Hospital and research histology laboratories stain tissue sections by moving racks of microscope slides through a timed series of baths. Done by hand, this ties up a technician and gives uneven results. They need an automatic slide stainer with reagent stations. It stands on a bench, runs unattended and accepts new racks while others are in process.

The baths hold ethanol, xylene, stains and running water. Heated baths hold watery stains only. Vapour must be drawn off, used water must not return to the supply, and moving parts must stop when the user reaches in. Users lift the baths out daily to empty and wash them.

We expect to sell 200 a year. It is a premium instrument, but cost still counts. The maker is an instrument builder with a general metal and plastics workshop, a paint line and an assembly hall. Outside suppliers offer castings, mouldings, formed sheet, extrusions, printed parts, electronics and catalogue components.

| Need | Target or limit |
|---|---|
| Reagent baths | at least 22, of which 3 heated to 55 °C |
| Running-water baths | at least 4; supply up to 4 bar, at most 2.5 L/min in all |
| Racks waiting | at least 1 going in, 2 coming out |
| Rack | at least 25 slides to ISO 8037, 76 x 26 x 1 mm |
| Filling | at most 650 mL a bath, wetting the lowest 55 mm of each slide |
| Transfer, drip pause apart | 10 s between any two baths |
| Bench space, hoses apart | 1200 wide, 750 deep, 1200 mm high when open |
| Mass, empty | 125 kg |
| Hand force | 25 N for any routine action |
| Mains | 230 V, IEC C14 inlet, at most 300 W |
| Site connections | G1/4 water hose, 20 mm drain hose, 115 mm extract hose |

**Design reasoning**

## From slide to bath

Thirty slots at 3.4 mm pitch make a rack 113 mm long and 31.6 mm wide. It hangs by a wire hanger in V-seats on the bath's end walls. The moulded tank is 60 x 132 mm outside, and the slides start 29 mm above the underside of its body. With 550 mL and 30 slides, the level stands about 90 mm up, even if the rack's own volume is ignored. That wets at least 60 mm of each slide.

The slides weigh 30 x 5 g = 150 g. With rack, hanger and the moving lift parts, the lift raises about 0.65 kg, or 6.4 N; I count on 7 N.

## Thirty-six baths on one bench

The brief's minimum is 29 positions. I size the alternatives for that number.

| Layout | Size | Verdict |
|---|---|---|
| One ring of tanks | 29 x 62 / π = 572 mm at the inner ends, plus two tanks of 142 over their grips = 856 mm | deeper than 750 |
| Two rows of 15 | 14 x 62 + 60 = 928 mm, plus about 282 for frames, drive, arm and side fittings = 1210 mm | wider than 1200, even with hardly a gap for wash water |
| Three rows of 12 | tank field 792 x 434 mm, case 1050 mm wide | chosen |

A second ring would shrink the carousel, but it needs a radial move too, so it saves no axis. Three rows give 26 reagent baths (4 heated), 5 wash baths, 2 loading and 3 unloading places. The 66.5 mm pitch leaves at least 6.5 mm between tanks for wash water to fall through.

Loading through the lid would open the whole deck, with its vapour, for every rack. Instead, the loading and unloading places stand in two drawers. These open 210 mm, which brings the tank's rear grip from 196 mm behind the front face to 14 mm before it, clear of the lid's nose at 5 mm.

## Reaching every bath

An arm spans the rows and runs on a front and a rear rail. Carried by the rear rail alone, it would put the head up to 372 mm in front of carriages only 27 mm wide. The belt pulls at the rear, so two carriages at 50 mm centres resist yaw there; one suffices in front.

The X pulley has 36 teeth and moves 72 mm a turn, so the full 758 mm stroke takes 10.5 turns. A 20-tooth pulley would need 19.

For the lift I weigh a screw against a rack and pinion. A screw of 8 mm lead needs 15 turns for the 117 mm lift. A module 1 pinion with 24 teeth needs 1.6. Its motor holds 0.42 N m / 0.012 m = 35 N against the 7 N load. It would run down without power, so the motor has a power-off brake.

## Carrying a rack that hangs loose

Two V-notched fingers go down beside the hanger's bar, shift under it and lift. Ramps on the hanger centre it between the fingers. At the top, the rack enters two forks with about 1.2 mm total play, so it cannot swing in transit. Its underside then passes 11 mm above parked hangers.

## Heat, water and vapour

The heated tanks are steel because 30 W through a 2 mm acetal floor of 42 x 112 mm would cost over 40 K. Through 1 mm of stainless steel it costs under 1 K. They stand on the floor of the front drip pan, over one plate with a 120 W pad. A 95 °C thermostat and a thermal fuse back the thermistor.

Water passes a normally closed valve with a 2 L/min limiter, a double check valve and a manifold. It rises through the floor of each wash tank, spills over side weirs into a welded basin and drains away. A check valve in each spigot separates the tanks. If the drain blocks, a level sensor 13.5 mm above the basin floor trips at about 863 x 293 x 13.5 mm = 3.4 L, well below the rim.

A fan draws air from the deck through a carbon cassette and blows it out through a 114 mm spigot. The cassette has its own door.

## A lid that stays open

The lid is 5 mm acrylic with a single curve, so it can be bent hot over a simple former. Glass would weigh twice as much. Two 100 N gas springs carry most of its weight. Shut, the weight gives 34 N at the handle and the springs take off 2 x 124 x 56 / 638 = 22 N. With about 4 N of friction, opening takes 16 N. The hinges stop at 70 degrees.

There the weight pulls the lid shut with about 11.5 N m, and two new springs hold it with 2 x 100 x 0.074 = 14.8 N m. Cold, worn springs that have lost a quarter of that would leave only friction to keep it from falling on a user. So the right-hand spring has a locking tube. It catches under the cylinder's end at 68 degrees, before the hinges stop the lid, and then carries it alone until released by hand. With both springs empty it bears about 160 N, and it is bought for 500 N. Shutting takes two hands.

## Materials and processes at 200 a year

| Pieces | Material | Process and what it asks |
|---|---|---|
| Base, frames, walls, legs, covers of the arm | steel DC01, 1.5 to 3 mm | laser, brake, powder coat; inner radius mostly equal to thickness, pressed-in nuts |
| Basin, pans, row stands, heated tanks, hook | stainless 316 | laser, brake, welding where needed; corner reliefs |
| Drawer trays, grids, sill, rack guide | stainless 304 | laser, most also bent |
| Tanks, slide racks | acetal, which xylene does not swell and which sinks | injection moulding; draft 1 and 0.5 degrees |
| Wash tanks | PP, since they hold running water, not solvents | injection moulding |
| Front panels, side covers | ABS plate | routing and paint; round inside corners |
| Beams, head plate, lift block | aluminium 6061-T6 | sawn bar or angle, drilled and anodised |
| Gear rack, pinion | stainless 303, brass | cut teeth |
| Spigots, water inlet | stainless 303 | turned from hexagon bar |
| Belt clamps | PA12 | printed, no tool |

Tanks justify moulds: 27 acetal ones a machine make 5,400 a year. The large panels, at 200 of each, do not.

Bought parts include rails, belts, motors, drag chains, sensors, touch screen, drawer slides, gas springs, hinges, valve, fan, carbon cassette, heating pad and a 24 V supply.

## Building from the floor up

1. Base, feet, side frames and slide walls.
2. Front panels with screen, drawers, front beam and sill.
3. Deck and sensor harnesses, while the base is open.
4. Front pan with heater, water inlet, valve and basin.
5. Rear beam, then the arm and head, built on the bench.
6. Rear wall with electrics and filter box, then covers and rear panel.
7. Tanks, racks, lid and side covers.

## Check against the brief

| Target | Verdict |
|---|---|
| Reagent baths | met: 26 |
| Heated to 55 °C | 4 baths; temperature to be tested |
| Running-water baths | met: 5; limiter 2 L/min; tightness at 4 bar to be tested |
| Racks waiting | met: 2 in, 3 out |
| Slides in a rack | met: 30 |
| Filling | met: 550 mL wets at least 60 mm |
| Transfer in 10 s | to be tested |
| Bench space | met without the break tank: 1074 wide over inlet and mains switch, 680 deep from handle to drain tail with the drawers shut, 1073 high when open; an open drawer reaches 210 mm out in front |
| Mass | estimated at 105 kg without the break tank and its pump; to be weighed with them |
| Hand force | met by calculation: lid 16 N, drawer 14 N (12 N magnet, 2 N slides), full tank 7 N, or 9 N in steel; pulling a wash tank off its O-ring and releasing the lid's locking tube to be tested |
| Mains | met without the break tank's pump: 8.8 A x 24 V at 85% efficiency is about 250 W |
| Site connections | met: G1/4, 20 mm tail, 114 mm spigot |
| Vapour | to be tested, also how near ethanol and xylene come to their explosive limits in the case when the fan stops; the model has no sensor for a stopped fan, and needs one for unattended runs |
| No return to supply | not yet met: double check valve fitted, too weak a guard against toxic stains and solvents, and an air gap is left to the site; before release, a break tank with air gap and pump must come with each machine and be tested against back-suction, its place and power to be worked out |
| Stop on reaching in | lid sensor releases at about 2 degrees, drawer sensors at about 2 mm; the drawer's gap, at least 150 mm wide, admits an arm, so the controller stops the gantry for an open drawer as it does for the lid; the sensors' release, the stopping time at full gantry speed, and reach through an open drawer, to be tested before release; the longest pause the stains allow is to be worked out |
| Cost | not costed |

These weak spots remain:

- The heated baths share one temperature. Warming four from 20 to 55 °C takes at least 4 x 0.55 x 4.19 x 35 / 0.12 = 2,700 s, or 45 minutes, before losses.
- The front beam sags about 1 mm under the arm, which takes most of a millimetre from the 11 mm transit gap.
- Alcohol and xylene harm the acrylic lid, so it may be wiped only with soapy water. That doesn't keep their vapour off its inside: samples bent and screwed like the lid must stand over both before release, and if they craze, the lid needs another sheet.
- The carbon charge is only 0.55 kg and needs regular changes. How many hours it lasts over the open baths, and how the user learns that it is spent, is still to be worked out.

Before release, the lid's locking tube must be tried with both gas springs empty. The model still lacks the break tank with its pump, and the sensor for a stopped fan.

design.py (build123d, millimetres) builds the pieces and their assembly, and ends with product, the parts list, where each made piece names the folder of its shop programs. Its other words: bodies: what moves as one, the first standing still; joins: how the copies of a body hold; joints: a tree, each at 0 in the pose drawn; stops: copies that meet at the end of a range; loops: pins that close a linkage; couples: gears, screws, belts and cables; springs: their two ends; order: each copy with the way it comes from, and how far; show: about six seconds of the product at work; in_place: wound, tied or threaded where it sits; carries: the load of its use; yearly: how many are made in a year; spec: the ratings, loads, sizes and flows of such a product; harnesses: wires and cables with their ends, holds and runs, cut to length; fills: oil, gas, sand, potting or vacuum in a vessel, not drawn. Part 1 of 4:

FILE: design.py
"""Automatic slide stainer: 36 stations in three rows, served by a gantry under a blue hood."""
import math

from build123d import *


X, Y, Z, CUT = Vector(1, 0, 0), Vector(0, 1, 0), Vector(0, 0, 1), Mode.SUBTRACT
SIDES = (-1, 1)

# Case. The origin lies on the floor, under the middle of the front face.
HALF, BACK, TOP, SKIRT = 525, 610, 582, 30  # fingers and a spanner pass under the skirt
PANEL, INSET, COVE, STEP_Z, SEAM = 12, 3, 6, 178, 0.5  # the styling step is a cove
COVE_Z = STEP_Z + math.sqrt(COVE ** 2 - (COVE - INSET) ** 2)
SILL_X, SILL_Z, SILL_TOP, SILL_T = 504, 287, 308, 1
WALL_Y, SLOPE_TOP = 566, 480
STEEL, THIN, LEG = 2, 1.5, 3  # sheet thicknesses; each bend has an inner radius of one thickness
BASE_Z, RIM_Z, LIP = 36, 106, 24  # top of the base, top of its rear rim, width of screwed flanges
UPPER_X, FRAME_X = HALF - INSET, HALF - PANEL - STEEL  # the side covers above the step, inner face of the side frames
BEARER_W, BEARER_H, BEARER_X, BEARER_Y, FOOT_X = 40, 20, 502, (145, 500), 478  # two box tubes carry the base, on four feet
BEARER_Z = BASE_Z - STEEL - BEARER_H
FEET = [(s * FOOT_X, y, BEARER_Z) for y in BEARER_Y for s in SIDES]
BEZEL_X, BEZEL_W, BEZEL_TOP, BEZEL_GAP = -63, 332, 240, 5
WINDOW_W, WINDOW_H, WINDOW_Z, WINDOW_R, BEVEL = 220, 132, 139, 4, 3
TILT_AT, TILT = (PANEL + 4, BEZEL_TOP + BEZEL_GAP / 2), 20  # hinge of the screen
TILT_X = [BEZEL_X + s * 140 for s in SIDES]

# Stations
PITCH, ROW_PITCH = 66.5, 146
COLUMNS = [-402 + k * PITCH for k in range(12)]
ROWS = [125 + k * ROW_PITCH for k in range(3)]
LOAD, MIDDLE, UNLOAD, HEATED, WASH = COLUMNS[:2], COLUMNS[2:9], COLUMNS[9:], COLUMNS[3:7], COLUMNS[7:]
DECK_Z, DECK_HALF, DECK_X = 113, 71, (COLUMNS[0] + COLUMNS[-1]) / 2
TANK_W, TANK_L, TANK_H, TANK_WALL, TANK_R, TANK_DRAFT = 60, 132, 110, 2, 6, 1  # 550 mL and a full rack stand 13 under the rim
GRIP_W, GRIP_H, GRIP_LIP, NOTCH, WEIR = 38, 21, (46, 5), 7, (80, 12)  # each end wall rises into a lipped grip, taken from both sides, with a V for the hanger
TANK_TOP = TANK_H + GRIP_H
WELL_W, WELL_L, WELL_H, WELL_PLAY = 42, 112, 4, 1.2  # the tank's foot, which drops into a window of the deck
HOT_W, HOT_FOOT, HOT_T = 52, 122, 1  # the stainless tanks of the heated stations: width, length of the floor, wall
PAN_Y, PAN_TOP, GUARD_TOP, GRID_T = (ROWS[0] - 69.5, ROWS[0] + 69.5), 132, 215, 5  # the front row stands in three drip pans, on loose grids
PAN_FLOOR, PAN_Z = DECK_Z - GRID_T, DECK_Z - GRID_T - THIN  # the heated tanks reach down to the floor
SLIDE, SLOTS, SLOT_PITCH, SLOT_W, SLOT_L = (26, 1, 76), 30, 3.4, 1.55, 26.8  # ISO 8037 slide, and its slot
RACK_W, RACK_L, RACK_BAND, RACK_H, RACK_FLOOR, RACK_DRAFT, RACK_Z = 31.6, 113, 32, 64, 3, 0.5, 139
WIRE, WIRE_R, PIVOT_D, PIVOT_Z, HANGER_Y, HANGER_RISE = 1.6, 2, 1.9, 58, (53, 58.3, 70), 20
HANGER_LEAN = 5  # its legs open upward, and centre it between a tank's ends
FINGER_Y, RAMP, FLAG = 40, 13, (16, 12, 1)  # half the span of the hook; the hanger's ramps centre it there, and carry a flag for the rack sensors
V_SEAT = WIRE / 2 * math.sqrt(2)  # the wire's middle above the root of a V
EAR_Z = DECK_Z + TANK_H + V_SEAT - RACK_Z

# Drawers: middle and half the opening
DRAWERS = {"load": (sum(LOAD) / 2, PITCH + 8.75), "unload": (sum(UNLOAD) / 3, 1.5 * PITCH + 8.75)}
SLIDE_WALLS = [(x + s * half, s) for x, half in DRAWERS.values() for s in SIDES]  # inner face, and the way out
FRONT_T, FRONT_TOP, PULL_Z, PULL_DEEP, PULL_EDGE, PULL_R, PULL_LIP = 28, 283.5, (177, 237), 22, 7, 4, 8
POCKET_MORE, POCKET_DROP, POCKET_R = 2, 10, 5  # the room behind the pull's lip is this much wider a side, and starts this much lower
RUNNER_T, RUNNER_L, RUNNER_Y, RUNNER_Z, OPENS = 10, 300, 34, 61, 210
DRAWER_SENSOR_Y, AJAR = 180, 2  # the tray's side leaves its sensor when the drawer is this far open, still in the magnet's pull
PANS = {**{name: (x - half + RUNNER_T, x + half - RUNNER_T) for name, (x, half) in DRAWERS.items()}, "front": (MIDDLE[0] - PITCH / 2 + 0.5, MIDDLE[-1] + PITCH / 2 - 0.5)}

# Water but for the inlet
BASIN_HALF, BASIN_Y, BASIN_Z, BASIN_TOP, SPLASH = 433, (ROWS[0] + DECK_HALF, 492), 84.5, 135, (25, 250)  # behind the wash tanks the wall rises to the rear beam
STAND_HALF, STAND_Y, STAND_NOTCHES = BASIN_HALF - 3, 72, (-345, -150, 0, 150, 345)
LEVEL_AT = (DECK_X + BASIN_HALF, ROWS[1], BASIN_Z + 15)  # a sensor here shuts the valve when the drain backs up
MANIFOLD, MANIFOLD_X, MANIFOLD_BORE, G14 = 25, (44, 348), 11.8, (13.157, 1.337)  # ISO 228 G1/4
DRAIN_AT, DRAIN_Z, DRAIN_D, DRAIN_WALL, DRAIN_END, TAIL_L = (-380, 440), 62, 20, 1.5, BACK + 8, 30
HEX, SEAL_T, SOCKET_D, LEAD_IN = 17, 1.5, 12.3, 1.5
SPIGOT_Z, WATER_Z = BASIN_Z + THIN + SEAL_T, BASIN_Z - SEAL_T - MANIFOLD / 2  # a seal lies on each side of the basin's floor
SPIGOT_M, SPIGOT_ROOT, CHECK_D, CHECK_L = (10, 1), 8.6, 6, 12  # each spigot holds a check valve
SPIGOT_THREAD, SPIGOT_HEX, SPIGOT_H, SPIGOT_D, SPIGOT_BORE, GROOVE_Z, GROOVE_D, GROOVE_W = 12.5, 6, 28.5, 11.9, 5, 24.5, 9.7, 2.1
INLET_Y, INLET_IN, INLET_AF, INLET_HEX, INLET_OUT, INLET_BORE, INLET_ROOT, INLET_THREAD, RELIEF = 350, 22, 19, 19, 15, 7, 11.2, 12, 2
HOSE_D, HOSE_IN, HOSE_X, HOSE_TURN, ELBOW = 8, 14, (420, 480), 150, 22  # the hose runs forward through the valve, and back to the manifold
VALVE_AT, VALVE_L = Vector(HOSE_X[1], 250, WATER_Z), 70
HEATER_X, HEATER_L, HEATER_W, HEATER_T = sum(HEATED) / 4, 256, 124, 3
HEATER_STUDS = [(HEATER_X + i * (HEATER_L / 2 - 7), ROWS[0] + j * (HEATER_W / 2 - 7), PAN_Z) for i in SIDES for j in SIDES]  # the plate is drawn up under the front pan, on its dry side

# Gantry, parked over the first column and the rear row
HOOK_X, HOOK_Y = COLUMNS[0], ROWS[2]
ARM_X = HOOK_X + 105  # outer face of the arm cover
X_RANGE, Y_RANGE, Z_RANGE = (-6, 752), (-295, 3), (-123, 2)
RAIL_H, CARRIAGE_L, BUFFER_D, BELT_H = 13, 35, 10, 7.8  # size 12 profile rail; the belts run BELT_H above its seat
ANGLE_T, FRONT_BEAM_Y, REAR_BEAM_Y, REAR_BEAM_TOP = 6, (9, 49), (492, 552), 270
FRONT_BEAM_TOP, FRONT_RAIL_Y, REAR_RAIL_Y = SILL_Z + ANGLE_T, 40, 502
FRONT_CAR, REAR_CARS = [ARM_X - 24], [ARM_X - 55, ARM_X - 5]
X_BELT_Y, X_MOTOR, X_IDLER, X_TEETH = 532, -450, 483, 36
Y_BELT_Z, Y_MOTOR, Y_IDLER, Y_TEETH, Y_SPACER = 388, 520, 50, 20, 25
IDLER_HOLE = 10  # room for the tip of an idler's screw while the belt is tensioned
ARM_Y, ARM_Z, ARM_T, ARM_W, COVER_Z = (23, 551), (340, 410), 12, 48, (323, 457)
ARM_FACE, Y_RAIL_Z, Y_CAR = ARM_X - THIN - ARM_T, 355, HOOK_Y + 8
HEAD_T, HEAD_Y, HEAD_Z = 8, (HOOK_Y - 5, HOOK_Y + 50), (308, 516)
HEAD_BACK = ARM_FACE - RAIL_H
HEAD_FACE, Z_RAIL_Y, Z_CAR = HEAD_BACK - HEAD_T, HOOK_Y + 33, 460
TOWER_W, TOWER_Y, TOWER_Z, TOWER_R = 86, HOOK_Y - 82, (459, 522), 20
BLOCK_T, MODULE, PINION_TEETH, FACE_W, HUB_D, HUB_L, SHAFT_D, BACKLASH = 30, 1, 24, 10, 16, 8, 5, 0.1
HOOK_FACE = HEAD_FACE - RAIL_H - BLOCK_T
GEAR_RACK_H, GEAR_RACK_Z, RACK_GAPS, GEAR_Y, PINION_Z = 12, (367, 507), range(-2, 42), HOOK_Y + 9, 375
PITCH_LINE = HOOK_FACE + GEAR_RACK_H - MODULE
PINION_X, Z_MOTOR_Y = PITCH_LINE + MODULE * PINION_TEETH / 2, HEAD_Y[0] - STEEL
CARRY = 117  # lift of a rack in transit
HOOK_V = RACK_Z + EAR_Z + HANGER_RISE + CARRY - V_SEAT
FORK_PLAY, FORK_W, FORK_FLARE, FORK_Z = 1, 10, 6, (RACK_Z + CARRY, RACK_Z + CARRY + 12, HOOK_V + 9, HOOK_V + 23)  # of the rack guide: tips, throat, crotch, top
CLAMP_X, CLAMP_H, CLAMP_SCREWS, MOTOR_L = ARM_X - 30, 11.5, 15, (60, 40, 70)
X_CHAIN = dict(at=(30, 534, BASE_Z), end=ARM_X - 30, high=15, wide=24, r=38)
Y_CHAIN = dict(at=(ARM_X - 9, 230, ARM_Z[1]), end=HOOK_Y - 45, high=10, wide=12, r=15)
X_TIE, Y_TIE = [Vector(x, y, c["at"][2] + 2 * c["r"] + c["high"] + 1) for c, x, y in ((X_CHAIN, X_CHAIN["end"] - 13, X_CHAIN["at"][1]), (Y_CHAIN, Y_CHAIN["at"][0], Y_CHAIN["end"] + 12))]  # ties at the moving ends
BEAM_TIE, TIE_TAB = Vector(X_CHAIN["end"] - 27, ARM_Y[1] + LEG + STEEL, REAR_BEAM_TOP - 10), 20  # a tab of the chain carrier keeps the harness off the rear beam

# Hood
HOOD_T, CHEEK_T, HOOD_X, HOOD_R, HOOD_LEAN, HOOD_NOSE, HOOD_END = 5, 6, 520, 170, 3, -5, WALL_Y - 1
HOOD_CENTRE = (HOOD_NOSE + HOOD_R, TOP - HOOD_R)
LEAN = Vector(0, -math.sin(math.radians(HOOD_LEAN)), math.cos(math.radians(HOOD_LEAN)))  # up the hood's front
OUT = X.cross(LEAN)
KNEE = Vector(0, *HOOD_CENTRE) + OUT * HOOD_R  # where the straight front meets the curve
HOOD_FRONT = (KNEE.Z - SILL_TOP) / LEAN.Z
HANDLE_AT, HANDLE_L, HANDLE_H, HANDLE_D, HANDLE_R, HANDLE_THREAD = KNEE - LEAN * 49, 96, 26, 8, 12, 8
HINGE_AT, HINGE_X, HOOD_OPEN = (WALL_Y - 0.5, TOP + 4), (-400, 0, 400), 70
STRUT_TOP, STRUT_FOOT, STRUT_L, STRUT_X, FLAG_AT = (512, 523), (520, 345), 275, FRAME_X - 13, (474, 517)
STRUT_SHUT = math.dist(STRUT_TOP, STRUT_FOOT)
LOCK_D, LOCK_Z = (18, 16), (6, 106)  # the locking tube ends where the gas spring's cylinder leaves it, with the hood at 68 degrees

# Electrics in the rear bay
BAY_Y = WALL_Y + STEEL
SUPPLY_AT, BOARD_AT, FAN_AT, MAINS_AT = (-290, 215), (-30, 190), (280, 335), Vector(-UPPER_X, 591, 215)  # all mains parts lie above the basin's rim
EARTHS = {  # studs, each with a toothed washer under its terminal: the sheet, where, the way off its face, and the way of the wire
    "stud": ("Rear wall-1", Vector(-470, BAY_Y, 310), Y, -Z), "supply stud": ("Rear wall-1", Vector(-430, BAY_Y, 310), Y, -Z), "wall": ("Rear wall-1", Vector(-220, BAY_Y, 70), Y, -X),
    "bond": ("Base-1", Vector(-320, 590, BASE_Z), Z, X), "panel": ("Rear panel-1", Vector(-320, BACK, 125), -Y, X)}
BOARD_W, BOARD_H, BOARD_T, STANDOFF = 180, 100, 1.6, 6
BOARD_POSTS = [*[(85 * i, 45 * j) for i in SIDES for j in SIDES], (7, -34)]  # the fifth carries the sockets
FAN, FAN_T, FAN_HOLES, FAN_BORE, FAN_POST, DUCT_D, DUCT_L = 120, 25, 105, 112, 16, 114, 30
FILTER_AT, FILTER, FILTER_BOX = (FAN_AT[0], 192), (320, 150, 25), ((100, 460), (114, 400))  # the fan sucks on a box, which the air enters through the carbon
COILS = {axis: [axis + end for end in ("A1", "A2", "B1", "B2")] for axis in "XYZ"}
EYES = {name: ["+24A", "GND", name.upper().replace(" ", "_")] for name in ("rack 1", "rack 2", "rack 3", "rack 4", "rack 5", "load", "unload", "x home", "y home", "z home", "hood", "level")}
SOCKETS = {  # of the board: the units on each, and the nets on their pins in turn. The low-voltage side runs on 24 V alone
    "J1": {"dc": ["+24V", "GND"]},
    "J2": {"y motor": COILS["Y"], "y home": EYES["y home"], "z motor": COILS["Z"] + ["+24A", "BRAKE"], "z home": EYES["z home"]},
    "J3": {name: EYES[name] for name in ("rack 3", "rack 4", "rack 5", "unload")},
    "J4": {name: EYES[name] for name in ("rack 1", "rack 2", "load")},
    "J5": {"screen": ["+24A", "GND", "TX", "RX"]},
    "J6": {"heater": ["+24H", "HEATER", "NTC", "GND"]},
    "J7": {"x motor": COILS["X"], "x home": EYES["x home"]},
    "J8": {"valve": ["+24A", "VALVE"], "level": EYES["level"]}, "J9": {"fan": ["+24A", "FAN"]}, "J10": {"hood": EYES["hood"]}}
GROMMETS = {"x drive": (-468, 150), "deck": (-90, 60), "sensors": (-55, 60), "gantry": (-20, 60), "valve": (478, 160), "hood": (430, FLAG_AT[1])}
GROMMET_D = {name: 16 if name in ("valve", "hood") else 25 for name in GROMMETS}  # plugs pass them end on
SCREEN_SOCKET, SENSOR_HOLE, MOUNT_H = (-27, 20, 31), (146, 92), 4
TIES = {  # adhesive mounts: what they stick on, where, the way off that face, and the way of the bundle
    **{name: ("Rear wall-1", (x, BAY_Y, z), Y, along) for name, (x, z, along) in {
        "x 1": (-160, 105, -X), "x 2": (-420, 105, -X), "gantry 1": (2, 102, -Z), "sensors 1": (-45, 96, -Z), "deck 1": (-88, 96, -Z), "valve 1": (110, 85, X), "valve 2": (445, 85, X),
        "dc 1": (-172, 140, -X), "dc 2": (-400, 140, -X), "hood 1": (75, 280, Z), "hood 2": (110, 440, X), "hood 3": (385, 500, X)}.items()},
    **{name: ("Base-1", (x, y, BASE_Z), Z, along) for name, (x, y, along) in {
        "gantry 2": (2, 534, X), "sensors 2": (-55, 500, -Y), "sensors 3": (-55, 260, -Y), "sensors 4": (-55, 140, -Y), "load 1": (-240, 110, -X), "unload 1": (100, 110, X),
        "deck 2": (-90, 502, -Y), "deck 3": (-90, 260, -Y), "deck 4": (-90, 178, -Y), "deck 5": (-90, 70, -Y)}.items()},
    **{f"{name} {k}": (host, (x + s * STEEL, y, z), X * s, Z) for name, host, (x, s) in (("load", "Right slide wall-1", SLIDE_WALLS[1]), ("unload", "Left slide wall-2", SLIDE_WALLS[2]))
       for k, y, z in ((2, 110, 80), (3, 38, 220))},
    **{name: ("Front beam-1", (x, y, SILL_Z), -Z, along) for name, (x, y, along) in {"load 4": (-282, 40, -X), "unload 4": (143, 40, X), "unload 5": (230, 36, X)}.items()},
    "x 3": ("Rear wall-1", (-425, WALL_Y, 175), -Y, X), "valve 3": ("Right frame-1", (FRAME_X, 500, 140), -X, -Y), "valve 4": ("Right frame-1", (FRAME_X, 370, 125), -X, -Y),
    "fan 1": ("Filter frame-1", (150, BAY_Y + THIN, FAN_AT[1]), Y, X),
    "gantry 3": ("Chain carrier-1", (X_CHAIN["end"] - 11, ARM_Y[1] + LEG, 190), -Y, Z), **{name: ("Rear leg-1", (ARM_X - 28, ARM_Y[1], z), -Y, Z) for name, z in (("riser", 325), ("gantry 4", 420))},
    **{f"gantry {k}": ("Arm beam-1", (Y_CHAIN["at"][0], y, ARM_Z[1]), Z, -Y) for k, y in ((5, 505), (6, 382), (7, 258))},
    "gantry 8": ("Lift bracket-1", (HEAD_FACE - 4, 378, Y_TIE.Z), -Z, -Y)}


def place(at, z=Z, x=None):
    return Plane(at, x_dir=x, z_dir=z).location


def grid(at, u, v):
    return [Vector(at) + u * (i / 2) + v * (j / 2) for i in SIDES for j in SIDES]


# Guides: seat's middle, way along, way up, length, carriages' places, screw pitch
def guide(cars, along, up, travel, pitch):
    first, last = Vector(cars[0]) + along * travel[0], Vector(cars[-1]) + along * travel[1]
    return dict(at=(first + last) / 2, along=along, up=up, length=(last - first).length + CARRIAGE_L - 1, cars=[Vector(c) for c in cars], pitch=pitch)


def rail_holes(g):
    count = int((g["length"] - 16) // g["pitch"])
    return [g["at"] + g["along"] * g["pitch"] * (k - count / 2) for k in range(count + 1)]


GUIDES = {"Front rail": guide([(x, FRONT_RAIL_Y, FRONT_BEAM_TOP) for x in FRONT_CAR], X, Z, X_RANGE, 75),
          "Rear rail": guide([(x, REAR_RAIL_Y, REAR_BEAM_TOP) for x in REAR_CARS], X, Z, X_RANGE, 75),
          "Arm rail": guide([(ARM_FACE, Y_CAR, Y_RAIL_Z)], Y, -X, Y_RANGE, 75),
          "Lift rail": guide([(HEAD_FACE, Z_RAIL_Y, Z_CAR)], Z, -X, Z_RANGE, 25)}
IDLERS = [place((X_IDLER, X_BELT_Y, REAR_BEAM_TOP), Z, -X), place((ARM_FACE, Y_IDLER, Y_BELT_Z), -X, Y)]
CLAMPS = [place((CLAMP_X, X_BELT_Y - X_TEETH / math.pi, REAR_BEAM_TOP + RAIL_H), -Z, -X), place((HEAD_BACK, Y_CAR, Y_BELT_Z - Y_TEETH / math.pi), X, Y)]
MOTORS = [place((X_MOTOR, X_BELT_Y, REAR_BEAM_TOP - ANGLE_T), Z, -Y), place((ARM_FACE - Y_SPACER, Y_MOTOR, Y_BELT_Z), X, -Y), place((PINION_X, Z_MOTOR_Y, PINION_Z), Y, X)]
# Sensors; a rack's looks down at 45 degrees, square onto the flag of a hanger that stands in the shut drawer. Each has its socket at its +x.
AIM, PERCH = Vector(0, 1, -1).normalized(), Vector(0, 44.5, SILL_Z - 2 * THIN)  # the axis of the brackets' bend
PERCHES, SENSOR_AT = LOAD + UNLOAD, PERCH + AIM * 2 * THIN + AIM.cross(X) * 10
SENSORS = {**{f"rack {k + 1}": place(SENSOR_AT + X * x, AIM, X if x < 0 else -X) for k, x in enumerate(PERCHES)},
           "load": place((SLIDE_WALLS[1][0], DRAWER_SENSOR_Y, SENSOR_HOLE[1]), -X, -Y), "unload": place((SLIDE_WALLS[2][0], DRAWER_SENSOR_Y, SENSOR_HOLE[1]), X, -Y),
           "x home": place((ARM_X - 78, X_BELT_Y, REAR_BEAM_TOP), Z, -X), "y home": place((ARM_FACE, HEAD_Y[1] - 1, ARM_Z[1] - 6), -X, Y),
           "z home": place((HEAD_FACE, GEAR_Y - 2, GEAR_RACK_Z[1] - 7), -X, -Y), "hood": place((FLAG_AT[0], WALL_Y, FLAG_AT[1]), -Y, -X)}


def on(location, *points):
    return [(location * Pos(p)).position for p in points]


def seats(name, grip):
    g = GUIDES[name]
    return [p for c in g["cars"] for p in grid(c + g["up"] * (RAIL_H + grip), g["along"] * 15, g["along"].cross(g["up"]) * 20)]


def motor_holes(k, grip):
    return on(MOTORS[k], *grid((0, 0, grip), X * 31, Y * 31))  # NEMA 17


def fix(kind, d, length, way, points):
    """Like screws: each has its head's seat at a point, and its head toward way."""
    return [(f"{kind} screw M{d}x{length}" if kind != "Tapping" else f"Tapping screw {d}x{length}", d, length, Vector(way), Vector(p)) for p in points]


def sensor_screws(*names):
    return [s for n in names for s in fix("Cap", 3, 8 if "rack" in n else 10, Plane(SENSORS[n]).z_dir, on(SENSORS[n], (-6, 0, 4.8)))]


FLANGE_Z, POST_Y = BASE_Z + STEEL, PANEL + STEEL
SCREWS = {
    "frames": fix("Button", 4, 6, Z, [(s * 498, y, FLANGE_Z) for s in SIDES for y in (50, 300, 545)]),
    "slide walls": fix("Button", 4, 6, Z, [(x + s * 15, y, FLANGE_Z) for x, s in SLIDE_WALLS for y in (70, 460)]),
    "pan": fix("Button", 4, 6, Y, [(x + s * 15, PAN_Y[0] + THIN, PAN_TOP + 13) for x, s in SLIDE_WALLS[1:3]]),
    "basin": fix("Button", 4, 8, -Y, [(x + PITCH / 2, BASIN_Y[1] - THIN, SPLASH[1] - 10) for x in WASH[::3]]),
    "drain": fix("Button", 4, 8, Y, [(DRAIN_AT[0] + s * 24, BACK + STEEL, DRAIN_Z) for s in SIDES]),
    "valve": fix("Button", 4, 6, Z, [(VALVE_AT.X - 25, VALVE_AT.Y + s * 15, FLANGE_Z) for s in SIDES]),
    "front beam": fix("Button", 4, 10, Z, [(s * 494, y, FRONT_BEAM_TOP) for s in SIDES for y in (26, 41)]),
    "rear beam": fix("Button", 4, 10, Z, [(s * 499, y, REAR_BEAM_TOP) for s in SIDES for y in (514, 540)]),
    **{name: fix("Cap", 3, 8, g["up"], [p + g["up"] * 3.5 for p in rail_holes(g)]) for name, g in GUIDES.items()},
    "front foot": fix("Button", 3, 6, Z, seats("Front rail", LEG)),
    "rear foot": fix("Button", 3, 6, Z, seats("Rear rail", LEG)),
    "head": fix("Cap", 3, 12, -X, seats("Arm rail", HEAD_T + 1)),
    "hook": fix("Cap", 3, 35, -X, seats("Lift rail", BLOCK_T + STEEL)),
    "x motor": fix("Button", 3, 10, Z, motor_holes(0, ANGLE_T)),
    "y motor": fix("Countersunk", 3, 40, X, motor_holes(1, Y_SPACER + ARM_T)),
    "z motor": fix("Button", 3, 6, Y, motor_holes(2, STEEL)),
    "x idler": fix("Button", 4, 8, Z, on(IDLERS[0], (22, 0, LEG), (32, 0, LEG))),
    "y idler": fix("Button", 4, 8, -X, on(IDLERS[1], (22, 0, LEG), (32, 0, LEG))),
    "x clamp": fix("Tapping", 2.9, 9.5, Z, on(CLAMPS[0], *[(s * CLAMP_SCREWS / 2, 5.5, -LEG) for s in SIDES])),
    "y clamp": fix("Tapping", 2.9, 16, -X, on(CLAMPS[1], *[(s * CLAMP_SCREWS / 2, 5.5, -HEAD_T) for s in SIDES])),
    "legs": [s for y, way in zip(ARM_Y, (-Y, Y)) for s in fix("Button", 4, 12, way, [Vector(ARM_FACE + ARM_T / 2, y, z) + way * LEG for z in (350, 400)])],
    "arm cover": fix("Button", 3, 6, X, [(ARM_X, y, z) for y, z in ((33, 388), (60, 364), (335, 404), (335, 368), (524, 377), (543, 390))]),
    "carrier": fix("Button", 3, 6, Y, [(X_CHAIN["end"] + s * 10, ARM_Y[1] + LEG + STEEL, 310) for s in SIDES]),
    "lift bracket": fix("Button", 3, 10, -Y, [(HEAD_BACK - HEAD_T / 2, Z_MOTOR_Y, z) for z in (333, 417)]),
    "guide": fix("Button", 3, 8, Y, [(HEAD_BACK - HEAD_T / 2, HEAD_Y[1] + STEEL, z) for z in (FORK_Z[3] - 58, FORK_Z[3] - 8)]),
    "gear rack": fix("Button", 3, 6, -X, [(HOOK_FACE - STEEL, GEAR_Y, z) for z in (380, 436, 492)]),
    "tower": fix("Button", 3, 8, Y, [(HEAD_BACK - HEAD_T / 2, HEAD_Y[1] + THIN, z) for z in (492, 508)]),
    "cheeks": fix("Button", 3, 5, -Y, [(ARM_X - TOWER_W / 2 + s * 28, TOWER_Y, z) for s in SIDES for z in (468, 492)]),
    "x chain": fix("Button", 3, 6, Z, [Vector(X_CHAIN["at"]) + (-12, 0, 2)]),
    "y chain": fix("Button", 3, 6, Z, [Vector(Y_CHAIN["at"]) + (0, 12, 2)]),
    "perches": fix("Button", 3, 6, -Z, [(x + s * 15.5, 35, SILL_Z - THIN) for x in PERCHES for s in SIDES]),
    "rack sensors": sensor_screws(*list(SENSORS)[:5]), "drawer sensors": sensor_screws("load", "unload"),
    **{name: sensor_screws(name) for name in ("x home", "y home", "z home", "hood")},
    "sill": fix("Button", 3, 6, Z, [(x, FRONT_BEAM_Y[0] + ANGLE_T / 2, SILL_TOP) for x in (-480, -160, 160, 480)]),
    "posts": fix("Button", 4, 8, Y, [(x + s * 15, POST_Y, z) for x, s in SLIDE_WALLS for z in (80, 240)]),
    "corners": fix("Button", 4, 8, Y, [(s * 498, POST_Y, z) for s in SIDES for z in (80, 240)]),
    "tilt fixed": fix("Button", 4, 8, Y, [(x + s * 12, POST_Y, TILT_AT[1] + 13) for x in TILT_X for s in SIDES]),
    "tilt leaves": fix("Button", 4, 8, Y, [(x + s * 12, POST_Y, TILT_AT[1] - 13) for x in TILT_X for s in SIDES]),
    "screen": fix("Button", 4, 8, Y, grid((BEZEL_X, POST_Y, WINDOW_Z), X * (WINDOW_W + 30), Z * 110)),
    **{f"{name} front": fix("Button", 4, 8, Y, grid((x, FRONT_T + STEEL, 177), X * (2 * half - 60), Z * 54)) for name, (x, half) in DRAWERS.items()},
    **{f"{name} strike": fix("Tapping", 2.9, 9.5, Y, [(x + s * 12, FRONT_T + 1.2, BASE_Z + 8) for s in SIDES]) for name, (x, half) in DRAWERS.items()},
    **{f"{name} tray": [c for s in SIDES for c in fix("Button", 4, 5, -X * s, [(x + s * (half - RUNNER_T - STEEL), RUNNER_Y + y, RUNNER_Z) for y in (35, 265)])] for name, (x, half) in DRAWERS.items()},
    "runners": [c for x, s in SLIDE_WALLS for c in fix("Button", 4, 5, X * s, [(x + s * STEEL, RUNNER_Y + y, RUNNER_Z) for y in (60, 280)])],
    "catches": fix("Button", 3, 8, Z, [(x + s * 12, FRONT_T + 10, BASE_Z + 3) for x, half in DRAWERS.values() for s in SIDES]),
    "wall": fix("Button", 4, 6, Y, [(s * 498, BAY_Y, z) for s in SIDES for z in (125, 275, 420)]),
    "supply": fix("Button", 4, 5, -Y, grid((SUPPLY_AT[0], WALL_Y, SUPPLY_AT[1]), X * 150, Z * 50)),
    "board": fix("Button", 3, 6, Y, [(BOARD_AT[0] - x, BAY_Y + STANDOFF + BOARD_T, BOARD_AT[1] + y) for x, y in BOARD_POSTS]),
    "filter box": fix("Button", 4, 6, Y, grid((FILTER_AT[0], BAY_Y + THIN, FILTER_AT[1] - 12), X * (FILTER[0] + 16), Z * 110)),
    "fan": fix("Countersunk", 4, 35, Y, grid((FAN_AT[0], BAY_Y + FAN_POST + FAN_T, FAN_AT[1]), X * FAN_HOLES, Z * FAN_HOLES)),
    "rear panel": fix("Button", 4, 6, Y, [(x, BACK + THIN, z) for z in (RIM_Z - 9, TOP - 13) for x in (-490, -160, 160, 490)]),
    "door": fix("Button", 3, 5, Y, grid((FILTER_AT[0], BACK + 2 * THIN, FILTER_AT[1]), X * (FILTER[0] + 18), Z * 100)),
    "covers": [c for s in SIDES for c in fix("Button", 4, 14, X * s, [(s * UPPER_X, y, z) for y, z in ((80, 227), (180, 227), (480, 267))])],
    "hood leaves": fix("Button", 4, 12, Z, [(x + s * 16, HINGE_AT[0] - 21, TOP + STEEL) for x in HINGE_X for s in SIDES]),
    "wall leaves": fix("Button", 4, 6, Z, [(x + s * 16, HINGE_AT[0] + 21, TOP + STEEL) for x in HINGE_X for s in SIDES]),
    "struts": [c for s in SIDES for c in fix("Button", 5, 8, X * s, [(s * (FRAME_X + STEEL), *STRUT_FOOT)])],
    "handle": fix("Button", 4, 12, -OUT, [HANDLE_AT - OUT * (HOOD_T + 0.8) + X * (s * HANDLE_L / 2) for s in SIDES]),
}
IN_PLASTIC = ["posts", "corners", "tilt fixed", "tilt leaves", "screen", "load front", "unload front"]  # these go into heat-set inserts
BUFFERS = {name: [place(g["at"] + g["along"] * (s * (g["length"] + 1 + BUFFER_D) / 2), g["up"]) for s in SIDES] for name, g in GUIDES.items() if name != "Front rail"}
STRUT_POSTS, STRUT_STUDS = [[place((s * (FRAME_X - 4), *at), -X * s) for s in SIDES] for at in (STRUT_FOOT, STRUT_TOP)]
FRAMES = ("Left frame-1", "Right frame-1")
IN_SHEET = {  # these go into clinch nuts: how far under the head each nut sits, and the sheets, which share the screws in turn
    **dict.fromkeys(("frames", "slide walls", "valve", "drain", "x chain"), (2 * STEEL, "Base-1")), "catches": (3 + STEEL, "Base-1"), "rear panel": (THIN + STEEL, "Base-1", "Rear wall-1"),
    **dict.fromkeys(("front beam", "rear beam"), (ANGLE_T + STEEL, *FRAMES)), "wall": (2 * STEEL, *FRAMES), "covers": (UPPER_X - FRAME_X, *FRAMES),
    "drawer sensors": (4.8 + STEEL, "Right slide wall-1", "Left slide wall-2"), "hood": (4.8 + STEEL, "Rear wall-1"), "filter box": (THIN + STEEL, "Rear wall-1"), "wall leaves": (2 * STEEL, "Rear wall-1"),
    "door": (2 * THIN, "Rear panel-1"), "hood leaves": (HOOD_T + 2 * STEEL, "Hood rail-1"), "pan": (THIN + STEEL, "Right slide wall-1", "Left slide wall-2"), "cheeks": (2 * THIN, "Left tower cheek-1", "Right tower cheek-1")}
NUTS = {size: [(hosts[k * len(hosts) // len(SCREWS[key])], at - way * depth, -way) for key, (depth, *hosts) in IN_SHEET.items() for k, (_, d, _, way, at) in enumerate(SCREWS[key]) if d == size] for size in (3, 4)}
NUTS[6] = [("Hood rail-1", Vector(s * (FRAME_X - 4 + STEEL), *STRUT_TOP), X * s) for s in SIDES]  # the ball studs clamp the sheet against these
CLINCH = {3: (4.2, 6.3, 1.5), 4: (5.4, 7.9, 2), 6: (8.7, 11, 4)}  # shank, body, height
PITCHES, CLEARANCE, SINK = {3: 0.5, 4: 0.7}, {2.9: 3.4, 3: 3.4, 4: 4.5, 5: 5.5}, 2.24  # the head of ISO 10642, in diameters


# Features
def block(x, y, z, mode=Mode.ADD):
    with Locations(tuple(sum(span) / 2 for span in (x, y, z))):
        Box(*[abs(b - a) for a, b in (x, y, z)], mode=mode)


def about(middle, size):
    return middle - size / 2, middle + size / 2


def prism(axis, span, corners, mode=Mode.ADD):
    """An outline on the two other axes, drawn along axis; a corner's third number is its radius."""
    plane = {"x": Plane.YZ.offset(span[0]), "y": Plane.XZ.offset(-span[0]), "z": Plane.XY.offset(span[0])}[axis]
    with BuildSketch(plane) as outline:
        Polygon(*[c[:2] for c in corners], align=None)
        for u, v, r in [c for c in corners if len(c) == 3]:
            fillet(outline.vertices().sort_by_distance((u, v))[0], r)
    extrude(outline.sketch, span[1] - span[0], dir={"x": X, "y": Y, "z": Z}[axis], mode=mode)


def rounded(u, v, r):
    return [(u[0], v[0], r), (u[1], v[0], r), (u[1], v[1], r), (u[0], v[1], r)]


def rods(points, way, d, length, mode=Mode.ADD):
    with Locations(*[place(p, way) for p in points]):
        Cylinder(d / 2, length, align=(Align.CENTER, Align.CENTER, Align.MIN), mode=mode)


def drafted(z, w, l, r, height, taper, mode=Mode.ADD, at=((0, 0),)):
    with BuildSketch(Plane.XY.offset(z)) as outline:
        with Locations(*at):
            RectangleRounded(w, l, r) if r else Rectangle(w, l)
    extrude(outline.sketch, height, taper=taper, mode=mode)


def turned(profile):
    with BuildSketch(Plane.XZ) as half:
        Polygon(*profile, align=None)
    revolve(half.sketch, Axis.Z)


def hexagon(across, z, height, mode=Mode.ADD):
    with BuildSketch(Plane.XY.offset(z)) as outline:
        RegularPolygon(across / 2, 6, major_radius=False)
    extrude(outline.sketch, height, mode=mode)


def flange(corner, along, back, out, long, t=STEEL, r=None):
    """A square bend and its leg. The outer corner runs from corner by along; the sheet lies toward back, the leg stands long toward out."""
    r = r or t
    with BuildSketch(Plane(corner, x_dir=back, z_dir=back.cross(out))) as section:
        with Locations((r + t, r + t)):
            Circle(r + t)
            Circle(r, mode=CUT)
        Rectangle(r + t, r + t, align=Align.MIN, mode=Mode.INTERSECT)
        with Locations((0, r + t)):
            Rectangle(t, long - r - t, align=Align.MIN)
    extrude(section.sketch, along.length, dir=along)


def holes(keys, tool, shift=(0, 0, 0), mode=CUT):
    add([place(at - shift, way) * tool(name, d, length) for key in keys for name, d, length, way, at in SCREWS[key]], mode=mode)


def pin(d, length, top=0):
    return Solid.make_cylinder(d / 2, length, Plane((0, 0, top - length)))


def clear(*keys, shift=(0, 0, 0)):
    sunk = lambda d: pin(CLEARANCE[d], 20) + Solid.make_cone(0, SINK * d / 2, SINK * d / 2, Plane((0, 0, -SINK * d / 2)))
    holes(keys, lambda name, d, length: sunk(d) if "Countersunk" in name else pin(CLEARANCE[d], length + 1), shift)


def tap(*keys, beyond=2):
    """Through threads, at their major diameter."""
    holes(keys, lambda name, d, length: pin(d, length + beyond))


def tap_blind(*keys):
    holes(keys, lambda name, d, length: pin(d, length + 1) + pin(d - PITCHES[d], length + 1 + 2 * PITCHES[d]))


def nut_seats(*keys, shift=(0, 0, 0)):
    holes(keys, lambda name, d, length: pin(CLINCH[d][0], length), shift)


def earth_seats(host):
    for sheet, at, way, _ in EARTHS.values():
        if sheet == host:
            rods([at], -way, 4, STEEL, CUT)


def insert_seats(*keys):
    holes(keys, lambda name, d, length: pin(d + 1, 7, -STEEL))


def slots(points, along, way, w, length, depth):
    with BuildSketch(*[Plane(p, x_dir=along, z_dir=way) for p in points]) as outline:
        SlotOverall(length, w)
    extrude(outline.sketch, depth, dir=way, mode=CUT)


def vents(at, y):
    """A round field of slots over the fan."""
    for k in range(-5, 6):
        slots([(at[0], y, at[1] + 9 * k)], X, Y, 6, 2 * round(math.sqrt(53 ** 2 - (9 * k) ** 2)), STEEL)


def windows(columns, y, size=(WELL_W, WELL_L), r=4):
    with BuildSketch(Plane.XY.offset(DECK_Z)) as outline:
        with Locations(*[(x, y) for x in columns]):
            RectangleRounded(size[0] + WELL_PLAY, size[1] + WELL_PLAY, r)
    extrude(outline.sketch, -GRID_T, mode=CUT)


def pan(x, y, z, top):
    """An open box, folded from one sheet; its corners are TIG-welded shut."""
    r = 2 * THIN
    block((x[0] + r, x[1] - r), (y[0] + r, y[1] - r), (z, z + THIN))
    for s, ex, ey in zip(SIDES, x, y):
        flange((x[0] + r, ey, z), X * (x[1] - x[0] - 2 * r), -Y * s, Z, top - z, THIN)
        flange((ex, y[0] + r, z), Y * (y[1] - y[0] - 2 * r), -X * s, Z, top - z, THIN)
        block((x[0] + THIN + 0.2, x[1] - THIN - 0.2), (ey, ey - s * THIN), (z + r + 0.3, top))
        block((ex, ex - s * THIN), (y[0] + THIN + 0.2, y[1] - THIN - 0.2), (z + r + 0.3, top))


def points(key):
    return [s[4] for s in SCREWS[key]]


# Chassis
def make_base():
    edge, z = FRAME_X + STEEL, (BASE_Z - STEEL, BASE_Z)
    with BuildPart() as base:
        block((-edge, edge), (PANEL, BACK - 2 * STEEL), z)
        for x, half in DRAWERS.values():
            block(about(x, 2 * half), (0, FRONT_T + 1), z, CUT)
        prism("z", z, rounded(about(BEZEL_X, 90), (0, PANEL + 20), 8), CUT)  # for the fingers that tilt the screen
        flange((-edge, BACK, z[0]), X * 2 * edge, -Y, Z, RIM_Z - z[0])
        slots([(DRAIN_AT[0], BACK, RIM_Z)], Z, -Y, DRAIN_D + 2, 2 * (RIM_Z - DRAIN_Z) + DRAIN_D + 2, STEEL)
        earth_seats("Base-1")
        nut_seats("frames", "slide walls", "valve", "drain", "catches", "x chain", "rear panel")
    return base.part


def make_bearer():
    with BuildPart() as bearer:
        for wall, mode in ((0, Mode.ADD), (STEEL, CUT)):
            prism("x", (-BEARER_X, BEARER_X), rounded(about(0, BEARER_W - 2 * wall), (wall, BEARER_H - wall), 2 * STEEL - wall), mode)
        rods([(s * FOOT_X, 0, 0) for s in SIDES], Z, 11, STEEL, CUT)  # for a rivet nut M8
    return bearer.part


def make_frame(s):
    x, outer, rear = s * FRAME_X, s * (FRAME_X + STEEL), WALL_Y - 2 * STEEL
    tab, ledge = SILL_Z - 2 * STEEL, REAR_BEAM_TOP - ANGLE_T
    with BuildPart() as frame:
        prism("x", (x, outer), [(POST_Y + STEEL, FLANGE_Z + STEEL), (rear, FLANGE_Z + STEEL), (rear, SLOPE_TOP - 20), (60, SILL_TOP - 4, 5), (60, tab), (POST_Y + STEEL, tab)])
        flange((outer, 40, BASE_Z), Y * 515, Z, -X * s, LIP)
        flange((outer, PANEL, 50), Z * 215, Y, -X * s, LIP)
        flange((outer, WALL_Y, 50), Z * 400, -Y, -X * s, LIP)
        flange((outer, 18, SILL_Z), Y * 32, -Z, -X * s, LIP + 4)  # carries the front beam
        block((x, outer), (502, 552), (ledge - 2 * STEEL, ledge + LIP + 4), CUT)
        flange((outer, 505, ledge), Y * 44, -Z, -X * s, LIP + 2)  # carries the rear beam
        if s > 0:
            rods([(x, INLET_Y, WATER_Z)], X, 13.5, STEEL, CUT)
        clear("frames", "corners", "struts")
        nut_seats("front beam", "rear beam", "wall", "covers")
    return frame.part


def make_left_frame():
    return make_frame(-1)


def make_right_frame():
    return make_frame(1)


def make_slide_wall(s):
    """Carries a drawer slide, the basin, the front pan and a front panel; its inner face lies on x = 0."""
    low, post, shift = FLANGE_Z + STEEL, PAN_Y[0] - 2 * STEEL, (SLIDE_WALLS[1 if s > 0 else 2][0], 0, 0)
    with BuildPart() as wall:
        prism("x", (0, s * STEEL), [(POST_Y + STEEL, low), (BASIN_Y[1] - 8, low), (BASIN_Y[1] - 8, BASIN_Z, 3), (BASIN_Y[0] - 1, BASIN_Z), (BASIN_Y[0] - 1, PAN_Z, 3),
                                    (post, PAN_Z), (post, 260, 3), (POST_Y + STEEL, 260)])
        block((0, s * STEEL), about(ROWS[2], MANIFOLD + 3), (WATER_Z - MANIFOLD / 2 - 1, BASIN_Z), CUT)
        flange((0, 40, BASE_Z), Y * 440, Z, X * s, LIP)
        flange((0, PANEL, 50), Z * 205, Y, X * s, LIP)
        flange((0, PAN_Y[0], PAN_TOP), Z * 26, -Y, X * s, LIP)
        rods([(0, *SENSOR_HOLE)], X * s, 14, STEEL, CUT)
        clear("slide walls", "posts", "runners", shift=shift)
        nut_seats("drawer sensors", "pan", shift=shift)
    return wall.part


def make_left_slide_wall():
    return make_slide_wall(-1)


def make_right_slide_wall():
    return make_slide_wall(1)


def make_rear_wall():
    y, flat = (WALL_Y, BAY_Y), UPPER_X - 2 * STEEL
    with BuildPart() as wall:
        block((-flat, flat), y, (SKIRT, TOP - 2 * STEEL))
        block((-FRAME_X - 3, FRAME_X + 3), y, (SKIRT, BASE_Z), CUT)
        for s in SIDES:
            flange((s * UPPER_X, WALL_Y, SKIRT), Z * (TOP - SKIRT - 2.5 * STEEL), -X * s, Y, BACK - WALL_Y)
            block((s * UPPER_X, s * (UPPER_X - STEEL)), (BAY_Y + 1.5 * STEEL, BACK), (TOP - 3 * STEEL, TOP))
        flange((1 - flat, WALL_Y, TOP), X * 2 * (flat - 1), -Z, Y, BACK - WALL_Y - 2 * STEEL)
        flange((1 - flat, BACK, TOP), X * 2 * (flat - 1), -Y, -Z, 20)
        slots([(DRAIN_AT[0], WALL_Y, BASE_Z)], Z, Y, DRAIN_D + 2, 2 * (DRAIN_Z - BASE_Z) + DRAIN_D + 2, STEEL)
        slots([(FILTER_AT[0] + 12 * k, WALL_Y, FILTER_AT[1]) for k in range(-12, 13)], Z, Y, 6, FILTER[1] - 16, STEEL)
        block((-UPPER_X, STEEL - UPPER_X), about(MAINS_AT.Y, 27.5), about(MAINS_AT.Z, 47.5), CUT)  # IEC 60320 C14 inlet with switch and fuse
        for name, (x, z) in GROMMETS.items():
            rods([(x, WALL_Y, z)], Y, GROMMET_D[name], STEEL, CUT)
        rods([(p.X, WALL_Y, p.Z) for p in points("board")], Y, 4.2, STEEL, CUT)
        clear("wall", "supply")
        earth_seats("Rear wall-1")
        nut_seats("filter box", "rear panel", "wall leaves", "hood")
    return wall.part


def make_rear_panel():
    y = (BACK, BACK + THIN)
    with BuildPart() as panel:
        prism("y", y, rounded((-UPPER_X, UPPER_X), (RIM_Z - 18, TOP), 2))
        prism("y", y, rounded(about(FILTER_AT[0], FILTER[0] + 2), about(FILTER_AT[1], FILTER[1] + 2), 2), CUT)
        vents(FAN_AT, BACK)
        slots([(x, BACK, z) for x in range(-260, 61, 20) for z in (140, 300)], Z, Y, 4, 50, THIN)  # none within 130 of a live terminal
        clear("rear panel")
        earth_seats("Rear panel-1")
        nut_seats("door")
    return panel.part


def make_exhaust_spigot():
    """Takes a 115 mm hose, where the laboratory has an extract."""
    return make_round((DUCT_D, 0, DUCT_L), bore=DUCT_D - 2 * THIN)


def make_filter_door():
    with BuildPart() as door:
        prism("y", (BACK + THIN, BACK + 2 * THIN), rounded(about(FILTER_AT[0], FILTER[0] + 32), about(FILTER_AT[1], FILTER[1] + 14), 6))
        clear("door")
    return door.part


def make_filter_frame():
    """Leads all of the fan's air through the carbon cassette; the rear panel shuts it."""
    with BuildPart() as frame:
        pan(FILTER_BOX[0], [-z for z in FILTER_BOX[1][::-1]], BAY_Y, BACK - 0.5)
        prism("z", about(BAY_Y, 2 * THIN), rounded(about(FILTER_AT[0], FILTER[0] - 16), about(-FILTER_AT[1], FILTER[1] - 14), 4), CUT)
        rods([(FILTER_BOX[0][0], -FAN_AT[1], BAY_Y + 21)], X, GROMMET_D["hood"], THIN, CUT)
        rods([(p.X, -p.Z, BAY_Y) for p in points("fan")], Z, 7.1, THIN, CUT)
        rods([(p.X, -p.Z, BAY_Y) for p in points("filter box")], Z, CLEARANCE[4], THIN, CUT)
    return frame.part


# Outer panels
def styled(plane, top, thick=PANEL):
    """The panels' section on a plane whose x runs inward from the outer face."""
    with BuildSketch(plane) as section:
        with BuildLine():
            Polyline((INSET, COVE_Z), (INSET, top), (thick, top), (thick, SKIRT), (0, SKIRT), (0, STEP_Z))
            RadiusArc((0, STEP_Z), (INSET, COVE_Z), -COVE)
        make_face()
    return section.sketch


def front_blank(x, top, thick=PANEL):
    extrude(styled(Plane.YZ.offset(x[0]), top, thick), x[1] - x[0], dir=X)


def make_corner(s):
    edge, corner = SLIDE_WALLS[0 if s < 0 else 3][0] + s * SEAM, s * (HALF - PANEL)
    with BuildPart() as panel:
        front_blank((edge, corner), SILL_TOP)
        revolve(styled(Plane.YZ.offset(corner), SILL_TOP), Axis((corner, PANEL, 0), (0, 0, s)), 90)
        prism("y", (0, PANEL), [(0, SILL_Z - 1), (s * (SILL_X + 1), SILL_Z - 1, 3), (s * (SILL_X + 1), TOP), (0, TOP)], CUT)
        insert_seats("posts", "corners")
    return panel.part


def make_left_corner():
    return make_corner(-1)


def make_right_corner():
    return make_corner(1)


def make_centre_panel():
    with BuildPart() as panel:
        front_blank((SLIDE_WALLS[1][0] + SEAM, SLIDE_WALLS[2][0] - SEAM), SILL_Z - 1)
        prism("y", (0, PANEL), rounded(about(BEZEL_X, BEZEL_W + 4 * SEAM), (0, BEZEL_TOP + BEZEL_GAP), 6), CUT)
        insert_seats("posts", "tilt fixed")
    return panel.part


def make_bezel():
    with BuildPart() as bezel:
        front_blank(about(BEZEL_X, BEZEL_W), BEZEL_TOP)
        prism("y", (0, PANEL), rounded(about(BEZEL_X, BEZEL_W), (0, BEZEL_TOP), 5), Mode.INTERSECT)
        prism("y", (0, PANEL), rounded(about(BEZEL_X, WINDOW_W), about(WINDOW_Z, WINDOW_H), WINDOW_R), CUT)
        with BuildSketch(Plane((BEZEL_X, INSET + BEVEL / 2, WINDOW_Z), x_dir=X, z_dir=-Y)):
            RectangleRounded(WINDOW_W, WINDOW_H, WINDOW_R)
        extrude(amount=INSET + BEVEL, taper=-45, mode=CUT)
        insert_seats("tilt leaves", "screen")
    return bezel.part


SCOOP_R = (PULL_DEEP ** 2 + (PULL_Z[1] - PULL_Z[0]) ** 2) / (2 * PULL_DEEP)


def make_front(name):
    x, half = DRAWERS[name]
    with BuildPart(mode=Mode.PRIVATE) as scoop:
        with BuildSketch(Plane.YZ.offset(x)):
            with Locations((PULL_DEEP - SCOOP_R, PULL_Z[1])):
                Circle(SCOOP_R)
                Rectangle(2 * SCOOP_R, SCOOP_R, align=(Align.CENTER, Align.MIN), mode=CUT)
        extrude(amount=half - PULL_EDGE, both=True)
        fillet(scoop.edges(), PULL_R)
    with BuildPart() as front:
        front_blank(about(x, 2 * (half - SEAM)), FRONT_TOP, FRONT_T)
        add(scoop.part, mode=CUT)
        prism("y", (PULL_LIP, FRONT_T), rounded(about(x, 2 * (half - PULL_EDGE + POCKET_MORE)), (PULL_Z[1] - POCKET_DROP, TOP), POCKET_R), CUT)
        insert_seats(f"{name} front")
        holes([f"{name} strike"], lambda name, d, length: pin(2.2, length + 1))
    return front.part


def make_load_front():
    return make_front("load")


def make_unload_front():
    return make_front("unload")


def make_cover(s):
    with BuildPart() as cover:
        extrude(styled(Plane((s * HALF, PANEL, 0), x_dir=-X * s, z_dir=Y * s), TOP), WALL_Y - SEAM - PANEL, dir=Y)
        prism("x", (0, s * HALF), [(PANEL, SILL_TOP), (WALL_Y, SLOPE_TOP), (WALL_Y, TOP), (PANEL, TOP)], CUT)
        if s > 0:
            rods([(HALF, INLET_Y, WATER_Z)], -X, 23, PANEL, CUT)
        rods(points("struts"), X * s, 12, 4, CUT)  # room for the screw's head
        clear("covers")
    return cover.part


def make_left_cover():
    return make_cover(-1)


def make_right_cover():
    return make_cover(1)


def make_sill():
    with BuildPart() as sill:
        block((-SILL_X, SILL_X), (2 * SILL_T, FRONT_BEAM_Y[0] + ANGLE_T + 3), (SILL_TOP - SILL_T, SILL_TOP))
        flange((-SILL_X, 0, SILL_TOP), X * 2 * SILL_X, Y, -Z, SILL_TOP - SILL_Z, SILL_T)
        clear("sill")
    return sill.part

# Hood
def hood_line(depth, drop=0):
    """The hood's profile, depth under its outer face."""
    knee = KNEE - OUT * depth
    foot, crown = knee - LEAN * (HOOD_FRONT - drop), (HOOD_CENTRE[0], TOP - depth)
    Line((foot.Y, foot.Z), (knee.Y, knee.Z))
    RadiusArc((knee.Y, knee.Z), crown, HOOD_R - depth)
    Line(crown, (HOOD_END, TOP - depth))
    return (foot.Y, foot.Z), (HOOD_END, TOP - depth)


def make_hood():
    with BuildPart() as hood:
        with BuildSketch(Plane.YZ):
            with BuildLine():
                for a, b in zip(hood_line(0), hood_line(HOOD_T)):
                    Line(a, b)
            make_face()
        extrude(amount=HOOD_X, both=True)
        clear("handle")
        holes(["hood leaves"], lambda name, d, length: pin(d + 2, length))  # room for the acrylic to grow with heat
    return hood.part


def make_hood_cheek():
    with BuildPart() as cheek:
        with BuildSketch():
            with BuildLine():
                foot, end = hood_line(HOOD_T, 0.7)
                Polyline(end, (HOOD_END, SLOPE_TOP + 1), (PANEL, SILL_TOP + 1), foot)
            make_face()
        extrude(amount=CHEEK_T)
    return cheek.part


def make_hood_rail():
    """Spreads the loads of hinges and gas springs over the acrylic."""
    top, outer, rear = TOP - HOOD_T, FRAME_X - 4 + STEEL, WALL_Y - 10
    with BuildPart() as rail:
        block(about(0, 2 * (outer - 2 * STEEL)), (500, rear - 2 * STEEL), (top - STEEL, top))
        flange((-498, rear, top), X * 996, -Y, -Z, 16)
        block(about(FLAG_AT[0], 20), (rear - STEEL, rear), (FLAG_AT[1] - 8, top - 16))  # leaves the hood sensor within 2 degrees
        for s in SIDES:
            flange((s * outer, 500, top), Y * 48, -X * s, -Z, top - STRUT_TOP[1] + 12)
            rods([(s * outer, *STRUT_TOP)], -X * s, CLINCH[6][0], STEEL, CUT)
        nut_seats("hood leaves")
    return rail.part


def bent(corners, r, d):
    with BuildLine(mode=Mode.PRIVATE) as path:
        FilletPolyline(*corners, radius=r)
    with BuildSketch(Plane(corners[0], z_dir=Vector(corners[1]) - corners[0])) as section:
        Circle(d / 2)
    sweep(section.sketch, path.wire())


def make_handle():
    ends = [(s * HANDLE_L / 2, 0, 0) for s in SIDES]
    with BuildPart() as handle:
        bent([ends[0], (-HANDLE_L / 2, 0, HANDLE_H), (HANDLE_L / 2, 0, HANDLE_H), ends[1]], HANDLE_R, HANDLE_D)
        rods(ends, Z, 4, HANDLE_THREAD, CUT)
        rods(ends, Z, 4 - PITCHES[4], HANDLE_THREAD + 2 * PITCHES[4], CUT)
    return handle.part


# Deck and drawers
def make_pan(name):
    with BuildPart() as drip:
        pan(PANS[name], PAN_Y, PAN_Z, PAN_TOP)
        if name == "front":  # its front wall shields the screen
            prism("y", (PAN_Y[0], PAN_Y[0] + THIN), rounded((PANS[name][0] + 6, PANS[name][1] - 6), (PAN_TOP - 6, GUARD_TOP), 3))
            clear("pan")
    return drip.part


def make_load_pan():
    return make_pan("load")


def make_unload_pan():
    return make_pan("unload")


def make_front_pan():
    return make_pan("front")


def make_grid(name, columns):
    """Lies on the floor of its pan, and lifts out for wiping."""
    inside = lambda span: (span[0] + 2 * THIN, span[1] - 2 * THIN)
    with BuildPart() as plate:
        prism("z", (PAN_FLOOR, DECK_Z), rounded(inside(PANS[name]), inside(PAN_Y), 3))
        windows([x for x in columns if x not in HEATED], ROWS[0])
        if name == "front":
            windows(HEATED, ROWS[0], (HOT_W, HOT_FOOT), 0.5)
            rods([(p.X, PAN_Y[0], PAN_FLOOR) for p in points("pan")], Z, 14, GRID_T, CUT)  # past the heads of the pan's screws
    return plate.part


def make_load_grid():
    return make_grid("load", LOAD)


def make_unload_grid():
    return make_grid("unload", UNLOAD)


def make_front_deck():
    return make_grid("front", MIDDLE)


def make_heater_plate():
    with BuildPart() as plate:
        prism("z", (PAN_Z - HEATER_T, PAN_Z), rounded(about(HEATER_X, HEATER_L), about(ROWS[0], HEATER_W), 4))
        rods(HEATER_STUDS, -Z, 5, HEATER_T, CUT)
    return plate.part


def make_tray(name):
    x, half = DRAWERS[name]
    half, y = half - RUNNER_T, (FRONT_T + 8, DRAWER_SENSOR_Y + AJAR)
    with BuildPart() as tray:
        block(about(x, 2 * half - 4 * STEEL), (FRONT_T + 2 * STEEL, y[1]), (PAN_Z - STEEL, PAN_Z))
        flange((x - half + 8, FRONT_T, PAN_Z - STEEL), X * (2 * half - 16), Y, Z, FRONT_TOP - 15 - PAN_Z)  # shuts the back of the pull
        for s in SIDES:
            flange((x + s * half, y[0], PAN_Z), Y * (y[1] - y[0]), -X * s, -Z, PAN_Z - RUNNER_Z + 15)
            block((x + s * half, x + s * (half - STEEL)), (y[1], RUNNER_Y + RUNNER_L), about(RUNNER_Z, 30))
        clear(f"{name} front", f"{name} tray")
    return tray.part


def make_load_tray():
    return make_tray("load")


def make_unload_tray():
    return make_tray("unload")
